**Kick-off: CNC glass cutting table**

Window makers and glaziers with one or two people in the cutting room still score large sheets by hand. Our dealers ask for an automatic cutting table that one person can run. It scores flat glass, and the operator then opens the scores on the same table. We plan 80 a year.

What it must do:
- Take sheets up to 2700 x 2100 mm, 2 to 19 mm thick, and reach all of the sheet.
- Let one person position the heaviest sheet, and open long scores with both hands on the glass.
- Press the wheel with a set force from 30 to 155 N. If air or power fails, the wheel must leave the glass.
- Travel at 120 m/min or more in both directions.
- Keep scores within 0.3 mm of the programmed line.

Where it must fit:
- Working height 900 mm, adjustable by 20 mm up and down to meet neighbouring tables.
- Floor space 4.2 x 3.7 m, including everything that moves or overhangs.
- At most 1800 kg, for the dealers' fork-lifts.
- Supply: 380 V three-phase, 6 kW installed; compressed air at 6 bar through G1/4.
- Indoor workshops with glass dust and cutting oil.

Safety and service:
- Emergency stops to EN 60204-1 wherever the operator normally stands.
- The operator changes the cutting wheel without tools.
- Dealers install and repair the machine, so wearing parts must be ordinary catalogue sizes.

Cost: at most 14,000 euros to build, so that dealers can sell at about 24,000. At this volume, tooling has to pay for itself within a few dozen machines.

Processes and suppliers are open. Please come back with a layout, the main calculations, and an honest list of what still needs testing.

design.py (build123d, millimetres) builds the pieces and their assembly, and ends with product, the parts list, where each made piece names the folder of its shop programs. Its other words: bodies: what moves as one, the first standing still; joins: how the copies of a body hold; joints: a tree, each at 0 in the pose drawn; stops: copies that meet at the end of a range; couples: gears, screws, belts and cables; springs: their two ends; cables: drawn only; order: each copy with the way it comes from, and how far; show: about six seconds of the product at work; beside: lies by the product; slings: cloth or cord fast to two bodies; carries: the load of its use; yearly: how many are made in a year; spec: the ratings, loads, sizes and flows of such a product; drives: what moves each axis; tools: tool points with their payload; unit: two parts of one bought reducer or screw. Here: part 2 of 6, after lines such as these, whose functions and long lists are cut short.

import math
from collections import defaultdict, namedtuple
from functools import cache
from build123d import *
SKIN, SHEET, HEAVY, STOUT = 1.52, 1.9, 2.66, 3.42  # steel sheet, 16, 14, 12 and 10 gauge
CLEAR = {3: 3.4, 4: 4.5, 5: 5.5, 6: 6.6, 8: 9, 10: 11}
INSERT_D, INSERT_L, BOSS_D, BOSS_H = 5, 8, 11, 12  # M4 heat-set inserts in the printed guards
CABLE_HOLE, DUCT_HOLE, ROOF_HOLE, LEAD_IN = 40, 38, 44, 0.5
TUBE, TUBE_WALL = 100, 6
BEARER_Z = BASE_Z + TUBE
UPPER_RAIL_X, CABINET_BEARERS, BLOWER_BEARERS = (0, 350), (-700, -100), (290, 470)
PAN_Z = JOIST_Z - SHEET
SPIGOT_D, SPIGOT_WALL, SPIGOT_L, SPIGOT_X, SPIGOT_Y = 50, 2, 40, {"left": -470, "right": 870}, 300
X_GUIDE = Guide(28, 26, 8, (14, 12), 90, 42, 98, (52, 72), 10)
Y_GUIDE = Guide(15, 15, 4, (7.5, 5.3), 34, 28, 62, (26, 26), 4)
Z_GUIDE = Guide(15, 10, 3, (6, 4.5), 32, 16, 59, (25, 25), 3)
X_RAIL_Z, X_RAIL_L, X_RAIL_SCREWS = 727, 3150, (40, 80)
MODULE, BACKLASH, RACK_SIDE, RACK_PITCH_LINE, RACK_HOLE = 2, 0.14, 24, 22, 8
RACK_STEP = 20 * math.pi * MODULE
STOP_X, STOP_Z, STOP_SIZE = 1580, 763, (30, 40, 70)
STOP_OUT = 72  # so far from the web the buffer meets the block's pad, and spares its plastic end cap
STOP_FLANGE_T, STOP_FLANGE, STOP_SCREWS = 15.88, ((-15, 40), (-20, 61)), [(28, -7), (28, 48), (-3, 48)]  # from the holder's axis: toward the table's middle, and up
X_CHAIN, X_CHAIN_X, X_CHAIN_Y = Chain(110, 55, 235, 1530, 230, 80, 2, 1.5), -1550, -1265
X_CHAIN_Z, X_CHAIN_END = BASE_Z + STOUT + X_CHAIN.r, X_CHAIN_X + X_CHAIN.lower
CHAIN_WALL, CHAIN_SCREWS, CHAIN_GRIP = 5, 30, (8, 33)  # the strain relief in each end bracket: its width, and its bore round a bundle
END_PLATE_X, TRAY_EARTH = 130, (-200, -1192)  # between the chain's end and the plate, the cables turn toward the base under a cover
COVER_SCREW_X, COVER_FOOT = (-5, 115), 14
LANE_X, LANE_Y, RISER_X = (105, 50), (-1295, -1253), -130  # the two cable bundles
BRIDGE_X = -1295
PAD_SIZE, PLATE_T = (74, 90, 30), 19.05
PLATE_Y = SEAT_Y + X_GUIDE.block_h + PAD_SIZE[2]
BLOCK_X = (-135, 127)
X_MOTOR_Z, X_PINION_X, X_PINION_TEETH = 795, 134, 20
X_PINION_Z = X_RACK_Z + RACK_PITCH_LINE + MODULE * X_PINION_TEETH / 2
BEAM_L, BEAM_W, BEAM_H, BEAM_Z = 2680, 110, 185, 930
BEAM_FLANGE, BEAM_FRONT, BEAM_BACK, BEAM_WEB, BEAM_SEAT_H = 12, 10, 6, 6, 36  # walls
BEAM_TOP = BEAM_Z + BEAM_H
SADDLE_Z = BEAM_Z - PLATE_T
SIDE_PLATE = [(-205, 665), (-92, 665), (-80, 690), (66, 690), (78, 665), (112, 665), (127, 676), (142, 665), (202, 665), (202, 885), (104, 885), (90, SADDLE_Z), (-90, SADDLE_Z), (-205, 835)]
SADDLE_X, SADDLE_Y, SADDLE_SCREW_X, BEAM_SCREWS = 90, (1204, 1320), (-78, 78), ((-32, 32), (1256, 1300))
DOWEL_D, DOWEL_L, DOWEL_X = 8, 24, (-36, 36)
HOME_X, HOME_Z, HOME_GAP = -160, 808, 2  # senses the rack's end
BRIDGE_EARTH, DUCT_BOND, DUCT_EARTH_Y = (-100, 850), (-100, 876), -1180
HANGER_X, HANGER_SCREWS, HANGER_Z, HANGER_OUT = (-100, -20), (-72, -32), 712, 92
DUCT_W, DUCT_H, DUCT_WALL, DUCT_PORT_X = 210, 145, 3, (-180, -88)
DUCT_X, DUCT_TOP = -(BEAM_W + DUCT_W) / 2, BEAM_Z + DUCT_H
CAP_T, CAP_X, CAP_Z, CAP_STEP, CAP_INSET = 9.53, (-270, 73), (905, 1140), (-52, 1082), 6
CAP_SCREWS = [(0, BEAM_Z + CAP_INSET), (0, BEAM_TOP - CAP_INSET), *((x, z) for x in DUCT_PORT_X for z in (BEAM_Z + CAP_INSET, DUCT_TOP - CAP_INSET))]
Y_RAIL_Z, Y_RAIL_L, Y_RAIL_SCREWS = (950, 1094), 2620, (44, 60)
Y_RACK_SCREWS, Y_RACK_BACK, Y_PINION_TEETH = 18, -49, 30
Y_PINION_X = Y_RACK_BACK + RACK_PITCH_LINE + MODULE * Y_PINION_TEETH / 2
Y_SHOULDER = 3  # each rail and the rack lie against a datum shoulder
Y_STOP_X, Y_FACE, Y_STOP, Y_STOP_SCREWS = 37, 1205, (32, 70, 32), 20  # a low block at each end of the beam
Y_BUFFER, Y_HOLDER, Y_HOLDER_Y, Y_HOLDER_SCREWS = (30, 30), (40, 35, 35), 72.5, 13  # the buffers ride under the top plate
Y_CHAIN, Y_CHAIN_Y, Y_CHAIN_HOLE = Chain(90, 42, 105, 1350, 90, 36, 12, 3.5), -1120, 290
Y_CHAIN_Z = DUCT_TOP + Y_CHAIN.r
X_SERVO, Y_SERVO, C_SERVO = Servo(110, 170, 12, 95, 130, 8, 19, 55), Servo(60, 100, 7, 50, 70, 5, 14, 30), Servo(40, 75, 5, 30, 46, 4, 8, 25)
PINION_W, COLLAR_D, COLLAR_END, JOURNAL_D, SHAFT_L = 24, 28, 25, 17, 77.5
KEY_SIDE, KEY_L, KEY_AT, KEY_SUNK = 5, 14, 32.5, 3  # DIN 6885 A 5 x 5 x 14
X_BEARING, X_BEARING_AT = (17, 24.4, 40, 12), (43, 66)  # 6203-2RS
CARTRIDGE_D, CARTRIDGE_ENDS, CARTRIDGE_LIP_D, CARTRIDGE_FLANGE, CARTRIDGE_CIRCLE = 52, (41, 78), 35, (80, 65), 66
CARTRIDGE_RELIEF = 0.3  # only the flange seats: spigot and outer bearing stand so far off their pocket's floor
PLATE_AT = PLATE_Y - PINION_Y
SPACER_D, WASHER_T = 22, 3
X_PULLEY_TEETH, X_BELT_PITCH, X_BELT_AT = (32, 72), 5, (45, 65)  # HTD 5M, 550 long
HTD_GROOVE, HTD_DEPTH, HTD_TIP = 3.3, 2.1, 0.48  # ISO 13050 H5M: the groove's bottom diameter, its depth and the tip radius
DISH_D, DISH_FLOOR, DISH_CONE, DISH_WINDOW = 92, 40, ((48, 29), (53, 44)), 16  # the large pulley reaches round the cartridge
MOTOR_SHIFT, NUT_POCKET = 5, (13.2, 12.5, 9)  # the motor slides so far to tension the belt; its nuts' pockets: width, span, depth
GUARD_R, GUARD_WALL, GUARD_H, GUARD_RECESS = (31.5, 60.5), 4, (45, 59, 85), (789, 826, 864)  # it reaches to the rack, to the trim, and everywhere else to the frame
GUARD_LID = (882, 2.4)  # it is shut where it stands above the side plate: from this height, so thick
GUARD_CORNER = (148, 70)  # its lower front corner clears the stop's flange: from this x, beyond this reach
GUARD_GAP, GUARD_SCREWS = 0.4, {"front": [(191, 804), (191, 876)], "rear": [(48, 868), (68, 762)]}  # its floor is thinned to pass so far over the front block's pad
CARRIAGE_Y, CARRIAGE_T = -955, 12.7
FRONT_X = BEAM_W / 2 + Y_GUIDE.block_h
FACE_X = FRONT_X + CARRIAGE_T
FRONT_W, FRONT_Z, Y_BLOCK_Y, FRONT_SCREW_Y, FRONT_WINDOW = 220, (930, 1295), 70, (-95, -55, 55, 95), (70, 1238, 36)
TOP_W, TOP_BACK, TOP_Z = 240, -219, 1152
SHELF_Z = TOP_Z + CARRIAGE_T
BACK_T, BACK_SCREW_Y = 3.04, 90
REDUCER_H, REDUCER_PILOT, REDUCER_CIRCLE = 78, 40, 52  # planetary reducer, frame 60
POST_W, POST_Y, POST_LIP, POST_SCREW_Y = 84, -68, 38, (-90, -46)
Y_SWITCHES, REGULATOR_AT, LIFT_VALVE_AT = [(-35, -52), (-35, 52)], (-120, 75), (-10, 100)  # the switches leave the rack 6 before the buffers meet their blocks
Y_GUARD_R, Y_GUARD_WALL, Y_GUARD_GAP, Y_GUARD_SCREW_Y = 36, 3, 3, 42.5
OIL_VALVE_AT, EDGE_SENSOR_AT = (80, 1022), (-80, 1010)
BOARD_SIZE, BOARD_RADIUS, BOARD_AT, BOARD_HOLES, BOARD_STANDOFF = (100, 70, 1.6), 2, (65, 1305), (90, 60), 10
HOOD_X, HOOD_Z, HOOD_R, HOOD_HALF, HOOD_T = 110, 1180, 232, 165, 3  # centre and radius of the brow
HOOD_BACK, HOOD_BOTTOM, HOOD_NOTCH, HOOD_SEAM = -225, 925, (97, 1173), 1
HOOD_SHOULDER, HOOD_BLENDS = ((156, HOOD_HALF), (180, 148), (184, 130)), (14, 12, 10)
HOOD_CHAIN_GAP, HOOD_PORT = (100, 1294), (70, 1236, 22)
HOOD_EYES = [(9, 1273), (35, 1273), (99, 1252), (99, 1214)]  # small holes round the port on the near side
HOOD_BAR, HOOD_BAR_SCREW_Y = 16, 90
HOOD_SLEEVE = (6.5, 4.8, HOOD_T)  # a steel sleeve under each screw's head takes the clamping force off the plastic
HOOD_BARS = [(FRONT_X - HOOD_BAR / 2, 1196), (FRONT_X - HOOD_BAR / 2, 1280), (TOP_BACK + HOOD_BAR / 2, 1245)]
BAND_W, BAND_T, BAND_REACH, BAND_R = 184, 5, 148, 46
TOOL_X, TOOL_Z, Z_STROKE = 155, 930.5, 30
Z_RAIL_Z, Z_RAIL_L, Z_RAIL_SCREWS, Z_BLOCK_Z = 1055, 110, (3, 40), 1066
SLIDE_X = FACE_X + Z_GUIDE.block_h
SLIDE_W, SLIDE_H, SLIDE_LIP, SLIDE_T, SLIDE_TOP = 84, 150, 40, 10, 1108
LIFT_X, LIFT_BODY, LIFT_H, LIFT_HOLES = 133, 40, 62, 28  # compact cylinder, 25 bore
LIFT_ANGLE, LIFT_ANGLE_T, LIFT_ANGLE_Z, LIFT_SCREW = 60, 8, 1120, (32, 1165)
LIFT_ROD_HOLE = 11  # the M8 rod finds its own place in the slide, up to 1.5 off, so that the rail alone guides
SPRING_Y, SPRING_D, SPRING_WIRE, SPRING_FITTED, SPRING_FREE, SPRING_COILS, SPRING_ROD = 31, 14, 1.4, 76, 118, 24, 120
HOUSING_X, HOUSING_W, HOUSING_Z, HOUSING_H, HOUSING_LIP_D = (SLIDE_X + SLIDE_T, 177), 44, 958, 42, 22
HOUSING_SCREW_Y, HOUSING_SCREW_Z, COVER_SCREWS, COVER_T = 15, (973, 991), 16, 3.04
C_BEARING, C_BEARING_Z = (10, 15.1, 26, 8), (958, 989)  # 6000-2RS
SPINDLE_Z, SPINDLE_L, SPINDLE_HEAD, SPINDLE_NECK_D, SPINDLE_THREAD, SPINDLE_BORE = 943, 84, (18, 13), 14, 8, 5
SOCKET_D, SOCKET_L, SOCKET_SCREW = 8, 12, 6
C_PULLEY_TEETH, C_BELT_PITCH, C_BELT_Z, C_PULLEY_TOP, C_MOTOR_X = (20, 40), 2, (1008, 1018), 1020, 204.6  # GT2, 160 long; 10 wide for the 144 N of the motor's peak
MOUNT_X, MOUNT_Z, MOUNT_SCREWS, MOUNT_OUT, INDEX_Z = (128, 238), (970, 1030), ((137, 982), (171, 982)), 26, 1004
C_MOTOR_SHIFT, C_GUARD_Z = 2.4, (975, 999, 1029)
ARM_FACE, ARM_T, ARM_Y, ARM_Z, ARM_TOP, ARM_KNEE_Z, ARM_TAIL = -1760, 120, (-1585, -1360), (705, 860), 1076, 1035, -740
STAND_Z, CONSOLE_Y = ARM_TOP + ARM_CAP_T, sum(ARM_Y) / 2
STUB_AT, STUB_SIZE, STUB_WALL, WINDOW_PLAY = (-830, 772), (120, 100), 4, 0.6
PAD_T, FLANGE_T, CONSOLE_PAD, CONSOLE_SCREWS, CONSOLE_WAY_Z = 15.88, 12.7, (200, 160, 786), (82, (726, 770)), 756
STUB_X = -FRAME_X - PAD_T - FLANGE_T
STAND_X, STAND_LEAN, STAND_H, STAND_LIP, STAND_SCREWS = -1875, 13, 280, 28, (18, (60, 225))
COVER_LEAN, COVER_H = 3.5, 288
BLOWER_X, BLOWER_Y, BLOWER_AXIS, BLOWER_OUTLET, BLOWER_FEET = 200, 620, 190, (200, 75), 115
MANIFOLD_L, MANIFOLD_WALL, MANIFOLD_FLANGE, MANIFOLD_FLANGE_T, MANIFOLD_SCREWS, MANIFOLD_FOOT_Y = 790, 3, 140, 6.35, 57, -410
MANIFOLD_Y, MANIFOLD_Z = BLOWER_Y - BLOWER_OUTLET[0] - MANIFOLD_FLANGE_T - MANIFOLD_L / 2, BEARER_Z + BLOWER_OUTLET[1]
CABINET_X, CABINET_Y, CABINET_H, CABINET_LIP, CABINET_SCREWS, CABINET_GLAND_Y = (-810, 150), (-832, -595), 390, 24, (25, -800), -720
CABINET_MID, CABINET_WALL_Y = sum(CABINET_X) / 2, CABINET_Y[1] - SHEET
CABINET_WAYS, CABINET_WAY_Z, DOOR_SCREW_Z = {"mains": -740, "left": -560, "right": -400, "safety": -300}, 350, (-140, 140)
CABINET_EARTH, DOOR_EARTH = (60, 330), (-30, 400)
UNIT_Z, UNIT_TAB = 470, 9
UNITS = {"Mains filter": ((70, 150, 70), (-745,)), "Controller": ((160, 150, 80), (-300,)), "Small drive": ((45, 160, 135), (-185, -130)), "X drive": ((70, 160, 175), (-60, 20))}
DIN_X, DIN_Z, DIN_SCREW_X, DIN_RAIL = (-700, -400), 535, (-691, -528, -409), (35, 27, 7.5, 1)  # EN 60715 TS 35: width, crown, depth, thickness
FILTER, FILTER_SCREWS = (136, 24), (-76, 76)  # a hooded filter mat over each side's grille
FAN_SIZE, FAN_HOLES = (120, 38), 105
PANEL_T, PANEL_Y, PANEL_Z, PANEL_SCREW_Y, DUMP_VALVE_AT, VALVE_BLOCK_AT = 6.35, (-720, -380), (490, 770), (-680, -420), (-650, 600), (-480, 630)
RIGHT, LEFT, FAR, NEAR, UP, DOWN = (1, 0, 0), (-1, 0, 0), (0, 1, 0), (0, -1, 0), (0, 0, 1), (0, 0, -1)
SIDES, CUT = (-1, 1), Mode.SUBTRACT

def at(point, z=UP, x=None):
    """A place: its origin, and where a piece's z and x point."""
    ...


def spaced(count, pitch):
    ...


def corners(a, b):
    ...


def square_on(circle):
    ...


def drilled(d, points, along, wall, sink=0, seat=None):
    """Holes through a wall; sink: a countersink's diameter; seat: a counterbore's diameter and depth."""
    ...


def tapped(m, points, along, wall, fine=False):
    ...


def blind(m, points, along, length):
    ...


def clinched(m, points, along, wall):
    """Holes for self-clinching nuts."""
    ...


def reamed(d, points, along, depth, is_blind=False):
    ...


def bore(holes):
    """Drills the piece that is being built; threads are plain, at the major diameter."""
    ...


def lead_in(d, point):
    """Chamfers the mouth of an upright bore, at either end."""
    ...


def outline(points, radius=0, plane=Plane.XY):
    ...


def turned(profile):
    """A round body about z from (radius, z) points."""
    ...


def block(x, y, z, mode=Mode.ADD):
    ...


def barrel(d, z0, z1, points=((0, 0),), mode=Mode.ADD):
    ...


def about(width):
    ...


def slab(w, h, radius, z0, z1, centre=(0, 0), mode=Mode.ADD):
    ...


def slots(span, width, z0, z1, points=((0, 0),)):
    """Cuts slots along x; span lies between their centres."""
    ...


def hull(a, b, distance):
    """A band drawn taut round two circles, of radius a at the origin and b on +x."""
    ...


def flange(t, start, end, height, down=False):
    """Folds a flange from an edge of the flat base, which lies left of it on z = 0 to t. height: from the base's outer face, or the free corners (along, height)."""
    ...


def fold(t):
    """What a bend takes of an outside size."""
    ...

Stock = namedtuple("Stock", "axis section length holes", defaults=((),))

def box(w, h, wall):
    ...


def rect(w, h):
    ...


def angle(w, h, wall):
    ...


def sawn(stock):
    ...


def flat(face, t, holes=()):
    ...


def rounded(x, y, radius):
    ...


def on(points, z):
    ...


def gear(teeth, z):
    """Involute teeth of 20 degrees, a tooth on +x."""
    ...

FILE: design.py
def make_chain_cover():
    """Carries the chain's outline on to the end plate, open toward the base; drawn on its upright wall, with y up."""
    x, low, high = (X_CHAIN_END + 2, END_PLATE_X - 1), fold(SHEET), X_CHAIN.h - fold(SHEET)
    with BuildPart() as cover:
        block(x, (low, high), (0, SHEET))
        flange(SHEET, (x[0], low), (x[1], low), COVER_FOOT + 7, down=True)
        flange(SHEET, (x[1], high), (x[0], high), X_CHAIN.w, down=True)
        for d, y in ((4.5, 0), (10, X_CHAIN.h - SHEET)):  # its screws are reached through its roof
            bore(drilled(d, [(u, y, SHEET - COVER_FOOT) for u in COVER_SCREW_X], FAR, SHEET))
    return cover.part


# ======== Air manifold, valve panel and cabinet

MANIFOLD = Stock("Y", box(TUBE, TUBE, MANIFOLD_WALL), MANIFOLD_L,
                 [h for s in SIDES for h in drilled(SPIGOT_D - 2 * SPIGOT_WALL, [(s * TUBE / 2, t * SPIGOT_Y - MANIFOLD_Y, 0) for t in SIDES], (-s, 0, 0), MANIFOLD_WALL)])
DUMP_VALVE_SCREWS, VALVE_BLOCK_SCREWS = [(-32, 0), (32, 0)], [(-62, 0), (62, 0)]
PANEL_MID = (sum(PANEL_Y) / 2, sum(PANEL_Z) / 2)
PANEL_TAPS = tapped(5, [(PANEL_MID[0] - y - u, z + v - PANEL_MID[1], PANEL_T) for (y, z), screws in ((DUMP_VALVE_AT, DUMP_VALVE_SCREWS), (VALVE_BLOCK_AT, VALVE_BLOCK_SCREWS)) for u, v in screws], DOWN, PANEL_T)
CABINET_W, CABINET_D, CABINET_Z = CABINET_X[1] - CABINET_X[0], CABINET_Y[1] - CABINET_Y[0], BEARER_Z + CABINET_H / 2
UNIT_SCREWS = [(x, z) for (_, h, _), xs in UNITS.values() for x in xs for z in (UNIT_Z - UNIT_TAB, UNIT_Z + h + UNIT_TAB)]
DIN_SCREWS = [(x, DIN_Z) for x in DIN_SCREW_X]
CABINET_FEET = [(x + s * CABINET_SCREWS[0], CABINET_SCREWS[1]) for x in CABINET_BEARERS for s in SIDES]
CABINET_NUTS = clinched(4, [(x - CABINET_MID, z - CABINET_Z, SHEET) for x, z in UNIT_SCREWS + DIN_SCREWS], DOWN, SHEET)
CABINET_STUD, DOOR_STUD = (drilled(6, [(x - CABINET_MID, z - CABINET_Z, SHEET)], DOWN, SHEET) for x, z in (CABINET_EARTH, DOOR_EARTH))
DOOR_SCREW_IN, FAN_Y = 14, CABINET_D / 2
CABINET_SIDE_NUTS = (clinched(4, [(CABINET_D, z, DOOR_SCREW_IN) for z in DOOR_SCREW_Z], LEFT, SHEET)
                     + clinched(4, [(FAN_Y + x, y, SHEET) for x, y in corners(FAN_HOLES, FAN_HOLES) + [(u, 0) for u in FILTER_SCREWS]], DOWN, SHEET))


def make_manifold():
    return sawn(MANIFOLD)


def make_manifold_flange():
    with BuildPart() as plate:
        slab(MANIFOLD_FLANGE, MANIFOLD_FLANGE, 10, 0, MANIFOLD_FLANGE_T)
        slab(TUBE - 12, TUBE - 12, 6, 0, MANIFOLD_FLANGE_T, mode=CUT)
        bore(drilled(9, on(corners(2 * MANIFOLD_SCREWS, 2 * MANIFOLD_SCREWS), 0), UP, MANIFOLD_FLANGE_T))
    return plate.part


def make_manifold_foot():
    """Shuts the manifold's end and stands on a bearer."""
    x, reach = (-TUBE / 2 - 8, BLOWER_BEARERS[0] - BLOWER_X + 25), MANIFOLD_FOOT_Y - MANIFOLD_Y + MANIFOLD_L / 2
    with BuildPart() as foot:
        block(x, (reach - 16, -fold(HEAVY)), (0, HEAVY))
        flange(HEAVY, (x[1], -fold(HEAVY)), (x[0], -fold(HEAVY)), BLOWER_OUTLET[1] + TUBE / 2 + 8)
        bore(drilled(8, [(BLOWER_BEARERS[0] - BLOWER_X, reach, 0)], UP, HEAVY))
    return foot.part


def make_valve_panel():
    screws = drilled(6.6, [(PANEL_MID[0] - y, PAN_Z - TUBE / 2 - PANEL_MID[1], 0) for y in PANEL_SCREW_Y], UP, PANEL_T)
    return flat(rounded(about(PANEL_Y[1] - PANEL_Y[0]), about(PANEL_Z[1] - PANEL_Z[0]), 10), PANEL_T, screws + PANEL_TAPS)


def make_cabinet_shell():
    """Back, roof and floor, seen from the door."""
    x, edge = about(CABINET_W - 2 * SHEET), CABINET_H / 2 - fold(SHEET)
    with BuildPart() as shell:
        block(x, (-edge, edge), (0, SHEET))
        flange(SHEET, (x[0], -edge), (x[1], -edge), CABINET_D)
        flange(SHEET, (x[1], edge), (x[0], edge), CABINET_D)
        bore(CABINET_NUTS + CABINET_STUD + drilled(CABLE_HOLE, [(x - CABINET_MID, CABINET_WAY_Z - CABINET_Z, 0) for x in CABINET_WAYS.values()], UP, SHEET))
        bore(drilled(8, [(x - CABINET_MID, -CABINET_H / 2, CABINET_Y[1] - y) for x, y in CABINET_FEET], FAR, SHEET))
        bore(drilled(CABLE_HOLE, [(x - CABINET_MID, -CABINET_H / 2, CABINET_Y[1] - CABINET_GLAND_Y) for x in LANE_X], FAR, SHEET))
    return shell.part


def make_cabinet_side():
    """With the fan's grille and a lip for the door; x runs from the back to the door."""
    lip = CABINET_H / 2 - 4
    with BuildPart() as side:
        with BuildSketch():
            add(rounded((0, CABINET_D - fold(SHEET)), about(CABINET_H), 0))
            with Locations(*[(FAN_Y, y) for y in spaced(8, 12)]):
                SlotOverall(90, 7, mode=CUT)
        extrude(amount=SHEET)
        flange(SHEET, (CABINET_D - fold(SHEET), -lip), (CABINET_D - fold(SHEET), lip), CABINET_LIP)
        bore(CABINET_SIDE_NUTS)
    return side.part


def make_cabinet_door():
    """Plain, so that all air passes the filters."""
    with BuildPart() as door:
        slab(CABINET_W, CABINET_H - 2, 5, 0, SHEET)
        bore(DOOR_STUD + drilled(5, [(s * (CABINET_W / 2 - DOOR_SCREW_IN), z, 0) for s in SIDES for z in DOOR_SCREW_Z], UP, SHEET))
    return door.part


# ======== Bridge

STOP_HOLDER = Stock("Z", {**rect(*STOP_SIZE[:2]), "r": 4}, STOP_SIZE[2], blind(8, [(STOP_SIZE[0] / 2, 0, STOP_OUT - STOP_FLANGE_T - STOP_SIZE[2] / 2)], LEFT, 13))
STOP_FLANGE_HOLES = drilled(11, on(STOP_SCREWS, STOP_FLANGE_T), DOWN, STOP_FLANGE_T)
BLOCK_PAD = Stock("X", rect(*PAD_SIZE[1:]), PAD_SIZE[0], drilled(11, on(corners(*X_GUIDE.holes), PAD_SIZE[2] / 2), DOWN, PAD_SIZE[2]))
BLOCK_SCREWS = [(x + dx, X_RAIL_Z + dz) for x in BLOCK_X for dx, dz in corners(*X_GUIDE.holes)]
BLOCK_SEAT, PINION_AT = (18, 11), (X_PINION_X, X_PINION_Z - X_MOTOR_Z)
BELT_SPAN, BELT_SLOPE = math.hypot(*PINION_AT), math.degrees(math.atan2(PINION_AT[1], PINION_AT[0]))
PLATE_POCKETS = [(CARTRIDGE_D, CARTRIDGE_ENDS[1] + CARTRIDGE_RELIEF - PLATE_AT), (CARTRIDGE_LIP_D, 16)]
PILOT_SLOT, MOTOR_SCREWS = X_SERVO.pilot + 0.2, square_on(X_SERVO.circle)
SADDLE_MID = sum(SADDLE_Y) / 2
SADDLE_HOLES = (drilled(9, [(x, PLATE_Y + PLATE_T / 2 - SADDLE_MID, PLATE_T) for x in SADDLE_SCREW_X], DOWN, PLATE_T, seat=(15, 9))
                + drilled(10, [(x, y - SADDLE_MID, PLATE_T) for x in BEAM_SCREWS[0] for y in BEAM_SCREWS[1]], DOWN, PLATE_T)
                + reamed(DOWEL_D + 0.03, [(x, PLATE_Y + PLATE_T / 2 - SADDLE_MID, PLATE_T) for x in DOWEL_X], DOWN, PLATE_T))


def make_stop_holder():
    return sawn(STOP_HOLDER)


def make_stop_flange():
    return flat(rounded(*STOP_FLANGE, 4), STOP_FLANGE_T, STOP_FLANGE_HOLES)


def make_block_pad():
    return sawn(BLOCK_PAD)


def side_plate_outline():
    return outline([(x, z - X_MOTOR_Z) for x, z in SIDE_PLATE], 8)


def side_plate_holes(out):
    """About the motor's axis; the inner face lies on z = 0, the outer on the side "out"."""
    face, inward = out * PLATE_T, (0, 0, -out)
    holes = drilled(11, [(x, z - X_MOTOR_Z, face) for x, z in BLOCK_SCREWS], inward, PLATE_T, seat=BLOCK_SEAT)
    holes += drilled(4.5, [(x, z - X_MOTOR_Z, face) for points in GUARD_SCREWS.values() for x, z in points], inward, PLATE_T)
    holes += tapped(12, [(HOME_X, HOME_Z - X_MOTOR_Z, face)], inward, PLATE_T, fine=True)
    holes += blind(6, [(x, z - X_MOTOR_Z, face) for x, z in [(x, HANGER_Z) for x in HANGER_SCREWS] + [BRIDGE_EARTH] + [DUCT_BOND] * (out > 0)], inward, 12)
    holes += blind(5, [(PINION_AT[0] + x, PINION_AT[1] + y, 0) for x, y in square_on(CARTRIDGE_CIRCLE)], (0, 0, out), 12)
    holes += reamed(DOWEL_D - 0.03, [(x, SADDLE_Z - X_MOTOR_Z, face / 2) for x in DOWEL_X], NEAR, DOWEL_L / 2 + 1, True)
    return holes + blind(8, [(x, SADDLE_Z - X_MOTOR_Z, face / 2) for x in SADDLE_SCREW_X], NEAR, 18)


def side_plate(out):
    with BuildPart() as plate:
        extrude(side_plate_outline(), PLATE_T)
        slots(MOTOR_SHIFT, PILOT_SLOT, 0, PLATE_T)
        chamfer(plate.faces().sort_by(Axis.Z)[-1].inner_wires()[0].edges(), LEAD_IN)
        slots(MOTOR_SHIFT, CLEAR[X_SERVO.screw], 0, PLATE_T, MOTOR_SCREWS)
        slots(NUT_POCKET[1], NUT_POCKET[0], 0, NUT_POCKET[2], MOTOR_SCREWS)
        for d, depth in PLATE_POCKETS:
            barrel(d, 0, depth, [PINION_AT], CUT)
        lead_in(CARTRIDGE_D, (*PINION_AT, 0))
        if out < 0:
            mirror(about=Plane.XY, mode=Mode.REPLACE)
        bore(side_plate_holes(out))
    return plate.part


def make_near_side_plate():
    return side_plate(1)


def make_far_side_plate():
    return side_plate(-1)


def saddle_outline():
    return rounded((-SADDLE_X, SADDLE_X), about(SADDLE_Y[1] - SADDLE_Y[0]), 10)


def make_saddle():
    return flat(saddle_outline(), PLATE_T, SADDLE_HOLES)


SHAFT_TAP = blind(8, [(0, 0, SHAFT_L)], DOWN, 16)
CARTRIDGE_HOLES = drilled(5.5, on(square_on(CARTRIDGE_CIRCLE), PLATE_AT), DOWN, PLATE_AT - CARTRIDGE_FLANGE[1])


def keyway(mode):
    with BuildSketch(Plane.YZ.offset(JOURNAL_D / 2 - KEY_SUNK)) as slot:
        with Locations((0, KEY_AT)):
            SlotOverall(KEY_L, KEY_SIDE, rotation=90)
    extrude(slot.sketch, KEY_SIDE, mode=mode)


def make_pinion_shaft():
    journal = (JOURNAL_D + 0.01) / 2  # k5 in the bearings
    with BuildPart() as shaft:
        extrude(gear(X_PINION_TEETH, 0), PINION_W)
        add(turned([(0, PINION_W), (COLLAR_D / 2, PINION_W), (COLLAR_D / 2, COLLAR_END), (journal, COLLAR_END), (journal, SHAFT_L - 0.8), (journal - 0.8, SHAFT_L), (0, SHAFT_L)]))
        keyway(CUT)
        bore(SHAFT_TAP)
    return shaft.part


def pulley_d(teeth, pitch):
    return teeth * pitch / math.pi - 0.23 * pitch


def htd_groove(teeth):
    """The half of the groove on +x that lies above the axis: the centres of its bottom and of its tip radius."""
    rim = pulley_d(teeth, X_BELT_PITCH) / 2
    bottom, tip, apart = rim - HTD_DEPTH + HTD_GROOVE / 2, rim - HTD_TIP, HTD_GROOVE / 2 + HTD_TIP
    return Vector(bottom, 0), Vector(tip, 0).rotate(Axis.Z, math.degrees(math.acos((bottom**2 + tip**2 - apart**2) / (2 * bottom * tip))))


def htd_rim(teeth, z0, z1):
    """Round-bottomed grooves that open outward through their tip radii."""
    bottom, tip = htd_groove(teeth)
    flank, land, pitch = bottom + (tip - bottom).normalized() * HTD_GROOVE / 2, tip + tip.normalized() * HTD_TIP, 360 / teeth
    crest, other = tip + ((flank + land) / 2 - tip).normalized() * HTD_TIP, lambda p: Vector(p.X, -p.Y)
    arcs = [(other(land), other(crest), other(flank)), (other(flank), bottom - Vector(HTD_GROOVE / 2, 0), flank), (flank, crest, land),
            (land, Vector(land.length, 0).rotate(Axis.Z, pitch / 2), other(land).rotate(Axis.Z, pitch))]
    with BuildSketch(Plane.XY.offset(z0)) as rim:
        with BuildLine():
            add([Edge.make_three_point_arc(*(p.rotate(Axis.Z, k * pitch) for p in arc)) for k in range(teeth) for arc in arcs])
        make_face()
    extrude(rim.sketch, z1 - z0)


def gt2_rim(teeth, z0, z1):
    """A bought pulley's grooves, drawn plain round."""
    r = pulley_d(teeth, C_BELT_PITCH) / 2
    with BuildSketch(Plane.XY.offset(z0)) as rim:
        Circle(r)
        with PolarLocations(r - 0.11 * C_BELT_PITCH, teeth):
            Circle(0.32 * C_BELT_PITCH, mode=CUT)
    extrude(rim.sketch, z1 - z0)


PULLEY_RIM, PULLEY_BORE, PULLEY_KEYWAY = (X_BELT_AT[0] - 1, X_BELT_AT[1] + 1), JOURNAL_D + 0.03, (KEY_SIDE + 0.03, JOURNAL_D / 2 + 2.3)


def make_x_pinion_pulley():
    """Dished round the cartridge, with windows for the cartridge's screws."""
    with BuildPart() as pulley:
        htd_rim(X_PULLEY_TEETH[1], *PULLEY_RIM)
        add(turned([(0, COLLAR_END), (COLLAR_D / 2, COLLAR_END), (COLLAR_D / 2, DISH_CONE[0][1]), *DISH_CONE, (0, PULLEY_RIM[0])]))
        barrel(DISH_D, DISH_FLOOR, PLATE_AT, mode=CUT)
        barrel(DISH_WINDOW, 0, PLATE_AT, square_on(CARTRIDGE_CIRCLE), CUT)
        barrel(PULLEY_BORE, 0, PLATE_AT, mode=CUT)
        lead_in(PULLEY_BORE, (0, 0, COLLAR_END))
        block((0, PULLEY_KEYWAY[1]), about(PULLEY_KEYWAY[0]), (0, PLATE_AT), CUT)
    return pulley.part


def insert_bosses(points, toward):
    """Lugs that run into a guard's wall; toward: a point inside it."""
    with BuildSketch() as lugs:
        for point in points:
            way = (Vector(toward) - Vector(point)).normalized()
            SlotCenterPoint(Vector(point) + way * BOSS_D / 4, point, BOSS_D)
    extrude(lugs.sketch, BOSS_H)
    barrel(INSERT_D, 0, INSERT_L + 1.5, points, CUT)


def belt_guard(half, side):
    """A wall round belt and pinion, about the motor's axis; it stands on the side plate, with z toward the table."""
    (small, large), t, far = GUARD_R, GUARD_WALL, 2 * BELT_SPAN
    levels, pad_x, pad_z = [z - X_MOTOR_Z for z in GUARD_RECESS], BLOCK_X[1] - PAD_SIZE[0] / 2, X_RAIL_Z + PAD_SIZE[1] / 2 - X_MOTOR_Z
    with BuildPart() as guard:
        with BuildSketch():
            add(hull(small + t, large + t, BELT_SPAN), rotation=BELT_SLOPE)
            add(rounded(*{"front": ((X_PINION_X + 0.3, far), (PINION_AT[1] - large - t, far)), "rear": ((-far, X_PINION_X - 0.3), (-far, far))}[half], 0), mode=Mode.INTERSECT)
        extrude(amount=GUARD_H[2])
        if half == "rear":
            barrel(PILOT_SLOT + MOTOR_SHIFT + t, 0, GUARD_LID[1])  # a skirt shuts the motor's slot in the plate
        insert_bosses([(x, z - X_MOTOR_Z) for x, z in GUARD_SCREWS[half]], PINION_AT if half == "front" else (X_PINION_X / 2, 0))
        for floor, top in ((GUARD_LID[1], far), (0, GUARD_LID[0] - X_MOTOR_Z)):
            with BuildSketch(Plane.XY.offset(floor)):
                add(hull(small, large, BELT_SPAN), rotation=BELT_SLOPE)
                add(rounded((-far, far), (-far, top), 0), mode=Mode.INTERSECT)
            extrude(amount=GUARD_H[2], mode=CUT)
        block((-far, far), levels[:2], (GUARD_H[0], far), CUT)
        block((-far, far), (levels[2], far), (GUARD_H[1], far), CUT)
        fillet([edge for edge in guard.edges().filter_by(Axis.Z) if edge.center().Z > GUARD_H[0] and min(abs(edge.center().Y - y) for y in levels) < 0.1], 1)
        block((pad_x - GUARD_GAP, far), (-far, pad_z + GUARD_GAP), (0, far), CUT)
        block((GUARD_CORNER[0], far), (-far, levels[1]), (GUARD_CORNER[1], far), CUT)
        if half == "front":
            root = PINION_AT[1] - large - 1  # a fin shuts that corner under the rack's seat
            extrude(outline([(root, GUARD_H[1]), (levels[0], GUARD_CORNER[1]), (levels[0], GUARD_H[2]), (root, GUARD_H[2])], plane=Plane.YZ.offset(GUARD_CORNER[0] - t)), t)
        if side < 0:
            mirror(about=Plane.XZ, mode=Mode.REPLACE)
    return guard.part


def make_near_front_guard():
    return belt_guard("front", -1)


def make_near_rear_guard():
    return belt_guard("rear", -1)


def make_far_front_guard():
    return belt_guard("front", 1)


def make_far_rear_guard():
    return belt_guard("rear", 1)


def make_cartridge():
    (nose, back), r, seat, (flange_d, flange_at) = CARTRIDGE_ENDS, CARTRIDGE_D / 2, X_BEARING[2] / 2, CARTRIDGE_FLANGE
    with BuildPart() as cartridge:
        add(turned([(CARTRIDGE_LIP_D / 2, nose), (r - 0.5, nose), (r, nose + 0.5), (r, flange_at), (flange_d / 2, flange_at), (flange_d / 2, PLATE_AT), (r - 0.02, PLATE_AT), (r - 0.02, back - 0.5),
                    (r - 0.52, back), (seat + 0.5, back), (seat, back - 0.5), (seat, X_BEARING_AT[0]), (CARTRIDGE_LIP_D / 2, X_BEARING_AT[0])]))
        bore(CARTRIDGE_HOLES)
    return cartridge.part


C_BEARING_GAP = C_BEARING_Z[1] - C_BEARING_Z[0] - C_BEARING[3]
RINGS = {"bearing spacer": (SPACER_D, JOURNAL_D + 0.2, X_BEARING_AT[1] - X_BEARING_AT[0] - X_BEARING[3]), "shaft washer": (SPACER_D, 8.5, WASHER_T),
         "pulley spacer": (SPACER_D, JOURNAL_D + 0.2, X_BEARING_AT[0] - DISH_FLOOR),
         "pulley sleeve": (SPINDLE_NECK_D, C_BEARING[0] + 0.2, 4), "spindle spacer": (SPINDLE_NECK_D, C_BEARING[0] + 0.2, C_BEARING_GAP), "housing spacer": (C_BEARING[2] - 0.1, HOUSING_LIP_D, C_BEARING_GAP)}


def ring(outside, inside, length, edge=0):
    with BuildPart() as part:
        barrel(outside, 0, length)
        if edge:
            chamfer(part.edges().filter_by(GeomType.CIRCLE), edge)
        barrel(inside, 0, length, mode=CUT)
    return part.part


def make_bearing_spacer():
    return ring(*RINGS["bearing spacer"], 0.3)


def make_shaft_washer():
    return ring(*RINGS["shaft washer"], 0.3)


def make_pulley_spacer():
    return ring(*RINGS["pulley spacer"], 0.3)


def make_pulley_sleeve():
    return ring(*RINGS["pulley sleeve"], 0.3)


def make_spindle_spacer():
    return ring(*RINGS["spindle spacer"], 0.3)


def make_housing_spacer():
    return ring(*RINGS["housing spacer"], 0.3)


X_CHAIN_TOP, PLATE_OUT = X_CHAIN_Z + X_CHAIN.r, PLATE_Y + PLATE_T
X_CHAIN_MOVING = [(X_CHAIN_X + X_CHAIN.upper - 15 - BRIDGE_X, y) for y in (X_CHAIN_Y - 38, X_CHAIN_Y + 12)]
HANGER_NUTS = clinched(6, [(x, y + PLATE_OUT, 0) for x, y in X_CHAIN_MOVING], UP, STOUT)


def make_chain_hanger():
    with BuildPart() as hanger:
        block(HANGER_X, (-HANGER_OUT, -fold(STOUT)), (0, STOUT))
        flange(STOUT, (HANGER_X[1], -fold(STOUT)), (HANGER_X[0], -fold(STOUT)), HANGER_Z - X_CHAIN_TOP + 12)
        bore(HANGER_NUTS + drilled(6.6, [(x, 0, HANGER_Z - X_CHAIN_TOP) for x in HANGER_SCREWS], NEAR, STOUT))
    return hanger.part


def bevelled(u, v, c):
    """A rectangle with its corners cut off."""
    return [(u[0] + c, v[0]), (u[1] - c, v[0]), (u[1], v[0] + c), (u[1], v[1] - c), (u[1] - c, v[1]), (u[0] + c, v[1]), (u[0], v[1] - c), (u[0], v[0] + c)]


Y_POST_Y = Y_FACE + Y_STOP[1] / 2
Y_POST_SCREWS = [(Y_STOP_X, s * Y_POST_Y + t * Y_STOP_SCREWS) for s in SIDES for t in SIDES]
STOP_POST = Stock("Y", rect(Y_STOP[2], Y_STOP[0]), Y_STOP[1], drilled(9, [(0, t * Y_STOP_SCREWS, Y_STOP[2] / 2) for t in SIDES], DOWN, Y_STOP[2]))
Y_BUFFER_Z = BEAM_TOP + 2 + Y_BUFFER[0] / 2
BUFFER_HOLDER = Stock("Y", rect(Y_HOLDER[2], Y_HOLDER[0]), Y_HOLDER[1], blind(6, [(s * Y_HOLDER_SCREWS, 0, Y_HOLDER[2] / 2) for s in SIDES], DOWN, 14)
                      + blind(8, [(0, Y_HOLDER[1] / 2, Y_BUFFER_Z - TOP_Z + Y_HOLDER[2] / 2)], NEAR, 13))


def make_stop_post():
    return sawn(STOP_POST)


def make_buffer_holder():
    return sawn(BUFFER_HOLDER)


def beam_stock(stock=0):
    """An extrusion of two chambers, with a raised seat for each rail and a shoulder for each rail and the rack; its section is given as (height, x). stock: what the rails' seats and the rack's shoulder lose in grinding."""
    w, seat, h = BEAM_W / 2, BEAM_SEAT_H, BEAM_H
    (low, high), rack = (z - Y_GUIDE.w / 2 - BEAM_Z for z in Y_RAIL_Z), Y_RACK_BACK + stock
    top = [(h + Y_SHOULDER - 1, -w), (h + Y_SHOULDER, 1 - w), (h + Y_SHOULDER, rack), (h, rack), (h, w - 2)]
    rail_seat = lambda z, end: [(end - stock, w + stock), (z, w + stock), (z, w + Y_SHOULDER), (z - 5, w + Y_SHOULDER), (z - 6, w)]
    skin = [(2, -w), *top, *rail_seat(high, h - 2), (h - seat, w), (h - seat - 3, w - 3), (seat + 3, w - 3), *rail_seat(low, seat), (2, w), (0, w - 2), (0, 2 - w)]
    voids = [bevelled(span, (BEAM_BACK - w, w - BEAM_FRONT), 3) for span in ((BEAM_FLANGE, (BEAM_H - BEAM_WEB) / 2), ((BEAM_H + BEAM_WEB) / 2, BEAM_H - BEAM_FLANGE))]
    holes = tapped(4, [(w, y, z - BEAM_Z) for z in Y_RAIL_Z for y in spaced(*Y_RAIL_SCREWS)], LEFT, BEAM_FRONT)
    holes += tapped(6, [(Y_RACK_BACK + RACK_HOLE, y, BEAM_H) for y in spaced(Y_RACK_SCREWS, RACK_STEP)], DOWN, BEAM_FLANGE)
    holes += tapped(8, on(Y_POST_SCREWS, BEAM_H), DOWN, BEAM_FLANGE)
    holes += tapped(8, [(x, s * y, 0) for s in SIDES for x in BEAM_SCREWS[0] for y in BEAM_SCREWS[1]], UP, BEAM_FLANGE)
    for s in SIDES:
        holes += blind(5, [(x, s * BEAM_L / 2, z - BEAM_Z) for x, z in CAP_SCREWS[:2]], (0, -s, 0), 14)
    return Stock("Y", {"type": "polygon", "outline": skin, "holes": voids}, BEAM_L, holes)


Y_CHAIN_FIXED = [(RISER_X + s * CHAIN_SCREWS, Y_CHAIN_Y + Y_CHAIN.lower - 15) for s in SIDES]
FAR_RISER_Y = 1270


def duct_stock():
    """The cable duct behind the beam: an extrusion with four ribs for the end caps' screws; the upper two are wide, and take the chain's as well."""
    (x0, x1), rib, t = about(DUCT_W), 2 * CAP_INSET, DUCT_WALL
    ribs = lambda spans: [p for a, b in spans for p in ((t, a - DUCT_X - 6.5), (rib, a - DUCT_X - 6), (rib, b - DUCT_X + 6), (t, b - DUCT_X + 6.5))]
    wall = lambda spans: [(t + 3, x0 + t), (t, x0 + t + 3), *ribs(spans), (t, x1 - t - 3), (t + 3, x1 - t)]
    roof = wall([sorted((x, screw[0])) for x, screw in zip(DUCT_PORT_X, Y_CHAIN_FIXED)])
    void = wall([(x, x) for x in DUCT_PORT_X]) + [(DUCT_H - z, x) for z, x in roof[::-1]]
    holes = drilled(DUCT_HOLE, [(RISER_X - DUCT_X, y, 0) for y in (*LANE_Y, FAR_RISER_Y)], UP, t) + drilled(ROOF_HOLE, [(RISER_X - DUCT_X, Y_CHAIN_HOLE, DUCT_H)], DOWN, t)
    holes += tapped(4, [(x - DUCT_X, y, DUCT_H) for x, y in Y_CHAIN_FIXED], DOWN, rib)
    holes += tapped(6, [(DUCT_PORT_X[0] - DUCT_X, DUCT_EARTH_Y, 0)], UP, rib)
    for s in SIDES:
        holes += blind(5, [(x - DUCT_X, s * BEAM_L / 2, z - BEAM_Z) for x, z in CAP_SCREWS[2:]], (0, -s, 0), 14)
    return Stock("Y", {"type": "polygon", "outline": bevelled((0, DUCT_H), (x0, x1), 3), "holes": [void]}, BEAM_L, holes)


def make_beam():
    return sawn(beam_stock())


def make_cable_duct():
    return sawn(duct_stock())


def make_end_cap():
    (x0, x1), (z0, z1), (x, z) = CAP_X, CAP_Z, CAP_STEP
    points = [(x0, z0), (x1, z0), (x1, z1), (x, z1), (x, z), (x0, z)]
    return flat(outline([(u, v - BEAM_Z) for u, v in points], 12), CAP_T, drilled(6, [(u, v - BEAM_Z, 0) for u, v in CAP_SCREWS], UP, CAP_T))


# ======== Carriage

Y_BLOCK_SCREWS = [(s * Y_BLOCK_Y + dy, z + dz) for s in SIDES for z in Y_RAIL_Z for dy, dz in corners(*Y_GUIDE.holes)]
Y_BLOCK_SEAT, TOP_MID = (8, 4.9), TOP_Z + CARRIAGE_T / 2
PAIR = [(-10, 0), (10, 0)]  # the screws of a small valve or sensor
REGULATOR_SCREWS, LIFT_VALVE_SCREWS = [(-32, 0), (32, 0)], [(-42, 0), (42, 0)]
FRONT_PLAIN = [(y, TOP_MID) for y in FRONT_SCREW_Y] + [(s * HOOD_BAR_SCREW_Y, z) for s in SIDES for _, z in HOOD_BARS[:2]]
FRONT_SMALL = [(y + dy, z - 12) for y, z in (OIL_VALVE_AT, EDGE_SENSOR_AT) for dy, _ in PAIR]
FRONT_WINDOWS = [(s * FRONT_WINDOW[0], FRONT_WINDOW[1] - TOP_Z) for s in SIDES]
TOP_WINDOWS = [(-125, 0, 70)]


def front_face(points):
    return [(y, z - TOP_Z, CARRIAGE_T) for y, z in points]

FRONT_HOLES = (drilled(4.5, front_face(Y_BLOCK_SCREWS), DOWN, CARRIAGE_T, seat=Y_BLOCK_SEAT) + drilled(5.5, front_face(FRONT_PLAIN), DOWN, CARRIAGE_T)
               + tapped(3, front_face([(0, Z_RAIL_Z + z) for z in spaced(*Z_RAIL_SCREWS)] + FRONT_SMALL), DOWN, CARRIAGE_T)
               + tapped(6, front_face([(s * LIFT_SCREW[0], LIFT_SCREW[1]) for s in SIDES]), DOWN, CARRIAGE_T))
POST_FOOT = [(RISER_X + s * CHAIN_SCREWS, POST_SCREW_Y[1]) for s in SIDES]
VALVE_SCREWS = [(x + u, y + v) for (x, y), screws in ((REGULATOR_AT, REGULATOR_SCREWS), (LIFT_VALVE_AT, LIFT_VALVE_SCREWS)) for u, v in screws]
Y_GUARD_SCREWS = [(Y_PINION_X, s * Y_GUARD_SCREW_Y) for s in SIDES]
HOLDER_SCREWS = [(Y_STOP_X + t * Y_HOLDER_SCREWS, s * Y_HOLDER_Y) for s in SIDES for t in SIDES]
TOP_HOLES = (drilled(5.5, [(Y_PINION_X + x, y, CARRIAGE_T) for x, y in square_on(REDUCER_CIRCLE)], DOWN, CARRIAGE_T) + tapped(12, on(Y_SWITCHES, CARRIAGE_T), DOWN, CARRIAGE_T, fine=True)
             + tapped(4, on(POST_FOOT + VALVE_SCREWS, CARRIAGE_T), DOWN, CARRIAGE_T) + drilled(4.5, on(Y_GUARD_SCREWS, CARRIAGE_T), DOWN, CARRIAGE_T)
             + drilled(6.6, on(HOLDER_SCREWS, CARRIAGE_T), DOWN, CARRIAGE_T)
             + blind(5, [(FRONT_X, y, CARRIAGE_T / 2) for y in FRONT_SCREW_Y], LEFT, 15) + blind(5, [(TOP_BACK, s * BACK_SCREW_Y, CARRIAGE_T / 2) for s in SIDES], RIGHT, 15))


def front_plate_outline():
    return rounded(about(FRONT_W), [z - TOP_Z for z in FRONT_Z], 10)


def top_plate_outline():
    return rounded((TOP_BACK, FRONT_X), about(TOP_W), 6)


def make_front_plate():
    with BuildPart() as plate:
        extrude(front_plate_outline(), CARRIAGE_T)
        barrel(FRONT_WINDOW[2], 0, CARRIAGE_T, FRONT_WINDOWS, CUT)
        bore(FRONT_HOLES)
    return plate.part


def make_top_plate():
    with BuildPart() as plate:
        extrude(top_plate_outline(), CARRIAGE_T)
        barrel(REDUCER_PILOT, 0, CARRIAGE_T, [(Y_PINION_X, 0)], CUT)
        lead_in(REDUCER_PILOT, (Y_PINION_X, 0, CARRIAGE_T))
        for x, y, d in TOP_WINDOWS:
            barrel(d, 0, CARRIAGE_T, [(x, y)], CUT)
        bore(TOP_HOLES)
    return plate.part


def make_pinion_guard():
    """Hangs from the top plate round the Y pinion, notched over the rack; z points down."""
    high, rack = TOP_Z - BEAM_TOP - Y_GUARD_GAP, Y_RACK_BACK + RACK_SIDE - Y_PINION_X
    with BuildPart() as guard:
        barrel(2 * (Y_GUARD_R + Y_GUARD_WALL), 0, high)
        insert_bosses([(0, y) for _, y in Y_GUARD_SCREWS], (0, 0))
        barrel(2 * Y_GUARD_R, 0, high, mode=CUT)
        block((-2 * Y_GUARD_R, rack + Y_GUARD_GAP), about(3 * Y_GUARD_R), (high - RACK_SIDE, high), CUT)
    return guard.part


POST_H = Y_CHAIN_Z + Y_CHAIN.r - Y_CHAIN.h - SHELF_Z
POST_NUTS = clinched(4, [(s * CHAIN_SCREWS, POST_H, POST_Y + HEAVY / 2 - POST_SCREW_Y[0]) for s in SIDES], NEAR, HEAVY)


def make_chain_post():
    """A Z of sheet that carries the small chain's moving end."""
    x, low, high = about(POST_W), fold(HEAVY), POST_H - fold(HEAVY)
    with BuildPart() as post:
        block(x, (low, high), (0, HEAVY))
        flange(HEAVY, (x[0], low), (x[1], low), POST_LIP, down=True)
        flange(HEAVY, (x[1], high), (x[0], high), POST_LIP)
        bore(POST_NUTS + drilled(4.5, [(s * CHAIN_SCREWS, 0, POST_Y + HEAVY / 2 - POST_SCREW_Y[1]) for s in SIDES], FAR, HEAVY))
    return post.part


BOARD_SCREWS = [(BOARD_AT[0] + y, BOARD_AT[1] + z) for y, z in corners(*BOARD_HOLES)]
BACK_SCREWS = [(s * BACK_SCREW_Y, z) for s in SIDES for z in (TOP_MID, HOOD_BARS[2][1])]
STANDOFF_HOLES = drilled(4.2, [(y, z - HOOD_Z, BACK_T) for y, z in BOARD_SCREWS], DOWN, BACK_T)


def make_back_plate():
    """Shuts the hood's back and carries the junction board."""
    gap = HOOD_T + 1
    with BuildPart() as plate:
        with BuildSketch():
            add(hood_section(gap), rotation=90)
            mirror(about=Plane.YZ)
            Rectangle(2 * (HOOD_HALF - gap), HOOD_Z - TOP_Z + 4, align=(Align.CENTER, Align.MAX))
        extrude(amount=BACK_T)
        bore(STANDOFF_HOLES + drilled(5.5, [(y, z - HOOD_Z, 0) for y, z in BACK_SCREWS], UP, BACK_T))
    return plate.part


def make_junction_board():
    return flat(rounded(about(BOARD_SIZE[0]), about(BOARD_SIZE[1]), BOARD_RADIUS), BOARD_SIZE[2], drilled(3.2, on(corners(*BOARD_HOLES), 0), UP, BOARD_SIZE[2]))


# ======== Hood

HOOD_INSIDE = HOOD_HALF - HOOD_T
HOOD_BAR_STOCK = Stock("Y", rect(HOOD_BAR, HOOD_BAR), 2 * HOOD_INSIDE, tapped(5, [(HOOD_BAR / 2, s * HOOD_BAR_SCREW_Y, 0) for s in SIDES], LEFT, HOOD_BAR)
                       + [h for s in SIDES for h in blind(4, [(0, s * HOOD_INSIDE, 0)], (0, -s, 0), 12)])
CROWN_R = ((HOOD_R - HOOD_SHOULDER[2][0]) ** 2 + HOOD_SHOULDER[2][1] ** 2) / (2 * (HOOD_R - HOOD_SHOULDER[2][0]))


def make_hood_bar():
    return sawn(HOOD_BAR_STOCK)


@cache
def hood_section(inset=0, seam=0):
    """Half the hood's section, as (distance from the brow's axis, y): flat side, bevelled shoulder, cove, crown."""
    with BuildLine() as skin:
        Polyline((-20, HOOD_HALF), *HOOD_SHOULDER)
        RadiusArc(HOOD_SHOULDER[2], (HOOD_R, 0), CROWN_R)
        Polyline((HOOD_R, 0), (HOOD_R, -20), (-20, -20), (-20, HOOD_HALF))
    with BuildSketch() as section:
        make_face(skin.edges())
        for point, radius in zip(HOOD_SHOULDER, HOOD_BLENDS):
            fillet(section.vertices().sort_by_distance(point)[0], radius)
        if inset:
            offset(amount=-inset)
        with Locations((0, seam / 2)):
            Rectangle(2 * HOOD_R, 2 * HOOD_R, align=Align.MIN, mode=Mode.INTERSECT)
    return section.sketch


def brow(section, back, down):
    """The section, run up the front, round the brow and back along the top."""
    with BuildPart() as body:
        extrude(section, down, dir=DOWN)
        revolve(section, Axis((0, 0, 0), NEAR), 90)
        extrude(Rot(0, -90, 0) * section, back, dir=LEFT)
    return body.part


def hood_cutouts(side):
    """What is trimmed from the flat side, in x and z: the beam's opening and, on the near side, the chain's."""
    (x, z), back, low = HOOD_NOTCH, HOOD_BACK - 20, HOOD_BOTTOM - 20
    left, right = (RISER_X + u for u in about(HOOD_CHAIN_GAP[0]))
    chain = [(right, z), (right, HOOD_CHAIN_GAP[1]), (left, HOOD_CHAIN_GAP[1]), (left, z)] if side < 0 else []
    return outline([(u - HOOD_X, v - HOOD_Z) for u, v in [(back, low), (x, low), (x, z), *chain, (back, z)]], 8, Plane.XZ)


def hood_holes(side):
    face = lambda x, z: (x - HOOD_X, side * HOOD_INSIDE, z - HOOD_Z)
    holes = [(HOOD_SLEEVE[0], HOOD_BARS), *[(5, HOOD_EYES), (HOOD_PORT[2], [HOOD_PORT[:2]])] * (side < 0)]
    return [hole for d, points in holes for hole in drilled(d, [face(*point) for point in points], (0, side, 0), HOOD_T)]


def hood_half(side):
    back, down = HOOD_X - HOOD_BACK, HOOD_Z - HOOD_BOTTOM
    with BuildPart() as half:
        add(brow(hood_section(0, HOOD_SEAM), back, down))
        add(brow(hood_section(HOOD_T, HOOD_SEAM), back, down), mode=CUT)
        block((-back, 0), (HOOD_INSIDE, HOOD_HALF), (-down, 0))
        if side < 0:
            mirror(about=Plane.XZ, mode=Mode.REPLACE)
        extrude(hood_cutouts(side), 2 * HOOD_HALF, both=True, mode=CUT)
        bore(hood_holes(side))
    return half.part


def make_near_hood_half():
    return hood_half(-1)


def make_far_hood_half():
    return hood_half(1)


def crown(out, width):
    """The crown's section alone, grown outward."""
    with BuildSketch() as section:
        with Locations((HOOD_R - CROWN_R, 0)):
            Circle(CROWN_R + out)
        Rectangle(2 * HOOD_R, width, align=(Align.MIN, Align.CENTER), mode=Mode.INTERSECT)
    return section.sketch


def band_outline():
    return rounded(about(2 * (HOOD_R + BAND_REACH) * math.sqrt(0.5)), about(BAND_W), BAND_R)


def make_hood_band():
    """Covers the seam between the halves; z points out through the middle of the brow."""
    reach, width = BAND_REACH + 80, BAND_W + 20
    with BuildPart() as band:
        add(brow(crown(BAND_T, width), reach, reach), rotation=(0, -45, 0))
        add(brow(crown(0, width), reach, reach), rotation=(0, -45, 0), mode=CUT)
        extrude(band_outline(), 2 * HOOD_R, both=True, mode=Mode.INTERSECT)
    return band.part


# ======== Lift and swivel

HOUSING_SCREWS = [(s * HOUSING_SCREW_Y, z) for s in SIDES for z in HOUSING_SCREW_Z]
Z_BLOCK_SCREWS = [(y, Z_BLOCK_Z + z) for y, z in corners(*Z_GUIDE.holes)]
LIFT_SLIDE = Stock("X", angle(SLIDE_LIP, SLIDE_H, SLIDE_T), SLIDE_W, drilled(3.4, [(y, 0, SLIDE_TOP - z) for y, z in Z_BLOCK_SCREWS], FAR, SLIDE_T)
                   + drilled(4.5, [(y, 0, SLIDE_TOP - z) for y, z in HOUSING_SCREWS], FAR, SLIDE_T) + tapped(8, [(SPRING_Y, LIFT_X - SLIDE_X, 0)], UP, SLIDE_T)
                   + drilled(LIFT_ROD_HOLE, [(0, LIFT_X - SLIDE_X, 0)], UP, SLIDE_T))
LIFT_SCREWS = [(s * LIFT_HOLES / 2, s * LIFT_HOLES / 2) for s in SIDES]
LIFT_BRACKET = Stock("X", angle(LIFT_ANGLE, LIFT_ANGLE, LIFT_ANGLE_T), SLIDE_W, drilled(14, [(0, LIFT_X - FACE_X, 0)], UP, LIFT_ANGLE_T) + drilled(9, [(-SPRING_Y, LIFT_X - FACE_X, 0)], UP, LIFT_ANGLE_T)
                     + drilled(6, [(-y, LIFT_X - FACE_X + x, 0) for x, y in LIFT_SCREWS], UP, LIFT_ANGLE_T) + drilled(6.6, [(s * LIFT_SCREW[0], 0, LIFT_SCREW[1] - LIFT_ANGLE_Z) for s in SIDES], FAR, LIFT_ANGLE_T))
HOUSING_BORE = C_BEARING_Z[1] + C_BEARING[3] - HOUSING_Z
HOUSING_HOLES = (blind(3, on(corners(2 * COVER_SCREWS, 2 * COVER_SCREWS), 0), UP, 8) + blind(4, [(HOUSING_X[0] - TOOL_X, y, z - HOUSING_Z) for y, z in HOUSING_SCREWS], RIGHT, 11.5)
                 + [hole for s in SIDES for hole in blind(4, [(x - TOOL_X, s * HOUSING_W / 2, z - HOUSING_Z) for x, z in MOUNT_SCREWS], (0, -s, 0), 9)])
SPINDLE_TAP = tapped(4, [(SPINDLE_HEAD[0] / 2, 0, SOCKET_SCREW)], LEFT, SPINDLE_HEAD[0])  # through both walls: the key screw and the ball plunger
C_MOTOR_SCREWS = [(s * C_SERVO.circle / 2, 0) for s in SIDES]
MOUNT_TOP, MOUNT_Y = MOUNT_Z[1] + HEAVY, -HOUSING_W / 2 - HEAVY
MOUNT_TAPS = tapped(5, [(0, 0, HEAVY)], DOWN, HEAVY) + tapped(5, [(0, MOUNT_Y, INDEX_Z - MOUNT_Z[1])], FAR, HEAVY, fine=True)


def make_lift_slide():
    return sawn(LIFT_SLIDE)


def make_lift_bracket():
    return sawn(LIFT_BRACKET)


def make_return_spring():
    return ring(SPRING_D, SPRING_D - 2 * SPRING_WIRE, SPRING_FITTED)


def housing_outline():
    return rounded([x - TOOL_X for x in HOUSING_X], about(HOUSING_W), 2)


def make_spindle_housing():
    with BuildPart() as housing:
        extrude(housing_outline(), HOUSING_H)
        seat, lip = C_BEARING[2] / 2, HOUSING_LIP_D / 2
        add(turned([(0, 0), (seat + LEAD_IN, 0), (seat, LEAD_IN), (seat, HOUSING_BORE), (lip, HOUSING_BORE), (lip, HOUSING_H), (0, HOUSING_H)]), mode=CUT)
        bore(HOUSING_HOLES)
    return housing.part


def make_bearing_cover():
    holes = drilled(HOUSING_LIP_D, [(0, 0, 0)], UP, COVER_T) + drilled(3.4, on(corners(2 * COVER_SCREWS, 2 * COVER_SCREWS), 0), UP, COVER_T)
    return flat(rounded(about(HOUSING_W), about(HOUSING_W), 4), COVER_T, holes)


def spindle_profile():
    """Outside, as (radius, z) from the tool's socket up; the top is threaded M10 x 0.75."""
    (head, head_l), neck, shank, foot = SPINDLE_HEAD, SPINDLE_NECK_D / 2, C_BEARING[0] / 2, HOUSING_Z - SPINDLE_Z
    seat = shank + 0.003  # k5 in the bearings
    return [(head / 2 - 0.5, 0), (head / 2, 0.5), (head / 2, head_l), (neck, head_l), (neck, foot), (seat, foot), (seat, foot + HOUSING_BORE), (shank, foot + HOUSING_BORE + 1),
            (shank, SPINDLE_L - 0.6), (shank - 0.6, SPINDLE_L)]


def make_spindle():
    """Hollow, so that the oil runs down to the wheel."""
    with BuildPart() as spindle:
        add(turned([*spindle_profile(), (SPINDLE_BORE / 2, SPINDLE_L), (SPINDLE_BORE / 2, SOCKET_L), (SOCKET_D / 2, SOCKET_L), (SOCKET_D / 2, 0)]))
        bore(SPINDLE_TAP)
    return spindle.part


def make_motor_mount():
    """Carries the swivel's motor, in slots that tension the belt, the oil nozzle and the index switch."""
    x, edge = [u - TOOL_X for u in MOUNT_X], MOUNT_Y + fold(HEAVY)
    with BuildPart() as mount:
        block(x, (edge, MOUNT_OUT), (0, HEAVY))
        flange(HEAVY, (x[0], edge), (x[1], edge), [(x[1] - x[0], MOUNT_TOP - C_GUARD_Z[1]), (55, MOUNT_TOP - MOUNT_Z[0]), (0, MOUNT_TOP - MOUNT_Z[0])], down=True)
        slots(C_MOTOR_SHIFT, C_SERVO.pilot + 0.4, 0, HEAVY, [(C_MOTOR_X - TOOL_X, 0)])
        slots(C_MOTOR_SHIFT, 4.5, 0, HEAVY, [(C_MOTOR_X - TOOL_X + u, v) for u, v in C_MOTOR_SCREWS])
        bore(MOUNT_TAPS + drilled(4.5, [(u - TOOL_X, MOUNT_Y, z - MOUNT_Z[1]) for u, z in MOUNT_SCREWS], FAR, HEAVY))
    return mount.part


def make_swivel_guard():
    """Shuts the side, floor and end of the motor mount round the belt; drawn from the spindle's axis and its own floor."""
    low, _, top = (z - C_GUARD_Z[1] for z in C_GUARD_Z)
    back, step, end, floor = MOUNT_X[0] - TOOL_X, HOUSING_X[1] + 1 - TOOL_X, MOUNT_X[1] - TOOL_X - fold(SKIN), fold(SKIN)
    with BuildPart() as guard:
        extrude(outline([(back, low), (step, low), (step, floor), (end, floor), (end, top), (back, top)]), SKIN)
        flange(SKIN, (step + 3, floor), (end, floor), HOUSING_W)
        flange(SKIN, (end, floor), (end, top), HOUSING_W)
        bore(drilled(4.5, [(x - TOOL_X, z - C_GUARD_Z[1], 0) for x, z in MOUNT_SCREWS], UP, SKIN))
    return guard.part


# ======== Console; the arm's pieces are drawn in (y, z) from its outer heel

ARM_R = (ARM_KNEE_Z - ARM_Z[0], ARM_KNEE_Z - ARM_Z[1])
ARM_INSIDE = ARM_T - 2 * HEAVY
ARM_MID_X, ARM_BACK = ARM_FACE - ARM_T / 2, ARM_FACE - ARM_T
STUB_L = round(STUB_X - ARM_BACK - HEAVY, 1)  # it runs through the inner cheek to the outer
STUB_MID = ARM_BACK + HEAVY + STUB_L / 2
STUB = Stock("X", box(*STUB_SIZE, STUB_WALL), STUB_L, drilled(50, [(ARM_MID_X + 12 - STUB_MID, -STUB_SIZE[0] / 2, CONSOLE_WAY_Z + 4 - STUB_AT[1])], FAR, STUB_WALL))
CONSOLE_HOLES = [(s * CONSOLE_SCREWS[0], z - CONSOLE_PAD[2]) for s in SIDES for z in CONSOLE_SCREWS[1]]
CONSOLE_TAPS = tapped(10, on(CONSOLE_HOLES, FLANGE_T), DOWN, FLANGE_T)
STAND_HALF = (ARM_Y[1] - ARM_Y[0]) / 2 - SKIN - 0.3
STAND_NUTS = [h for s in SIDES for h in clinched(4, [(s * STAND_HALF, z, STAND_SCREWS[0]) for z in STAND_SCREWS[1]], (-s, 0, 0), HEAVY)]
STAND = Pos(STAND_X, CONSOLE_Y, STAND_Z) * Rot(0, STAND_LEAN, 0) * at((0, 0, 0), RIGHT, FAR)
COVER = Pos(ARM_FACE, CONSOLE_Y, STAND_Z + 1) * Rot(0, -COVER_LEAN, 0) * at((0, 0, 0), LEFT, NEAR)
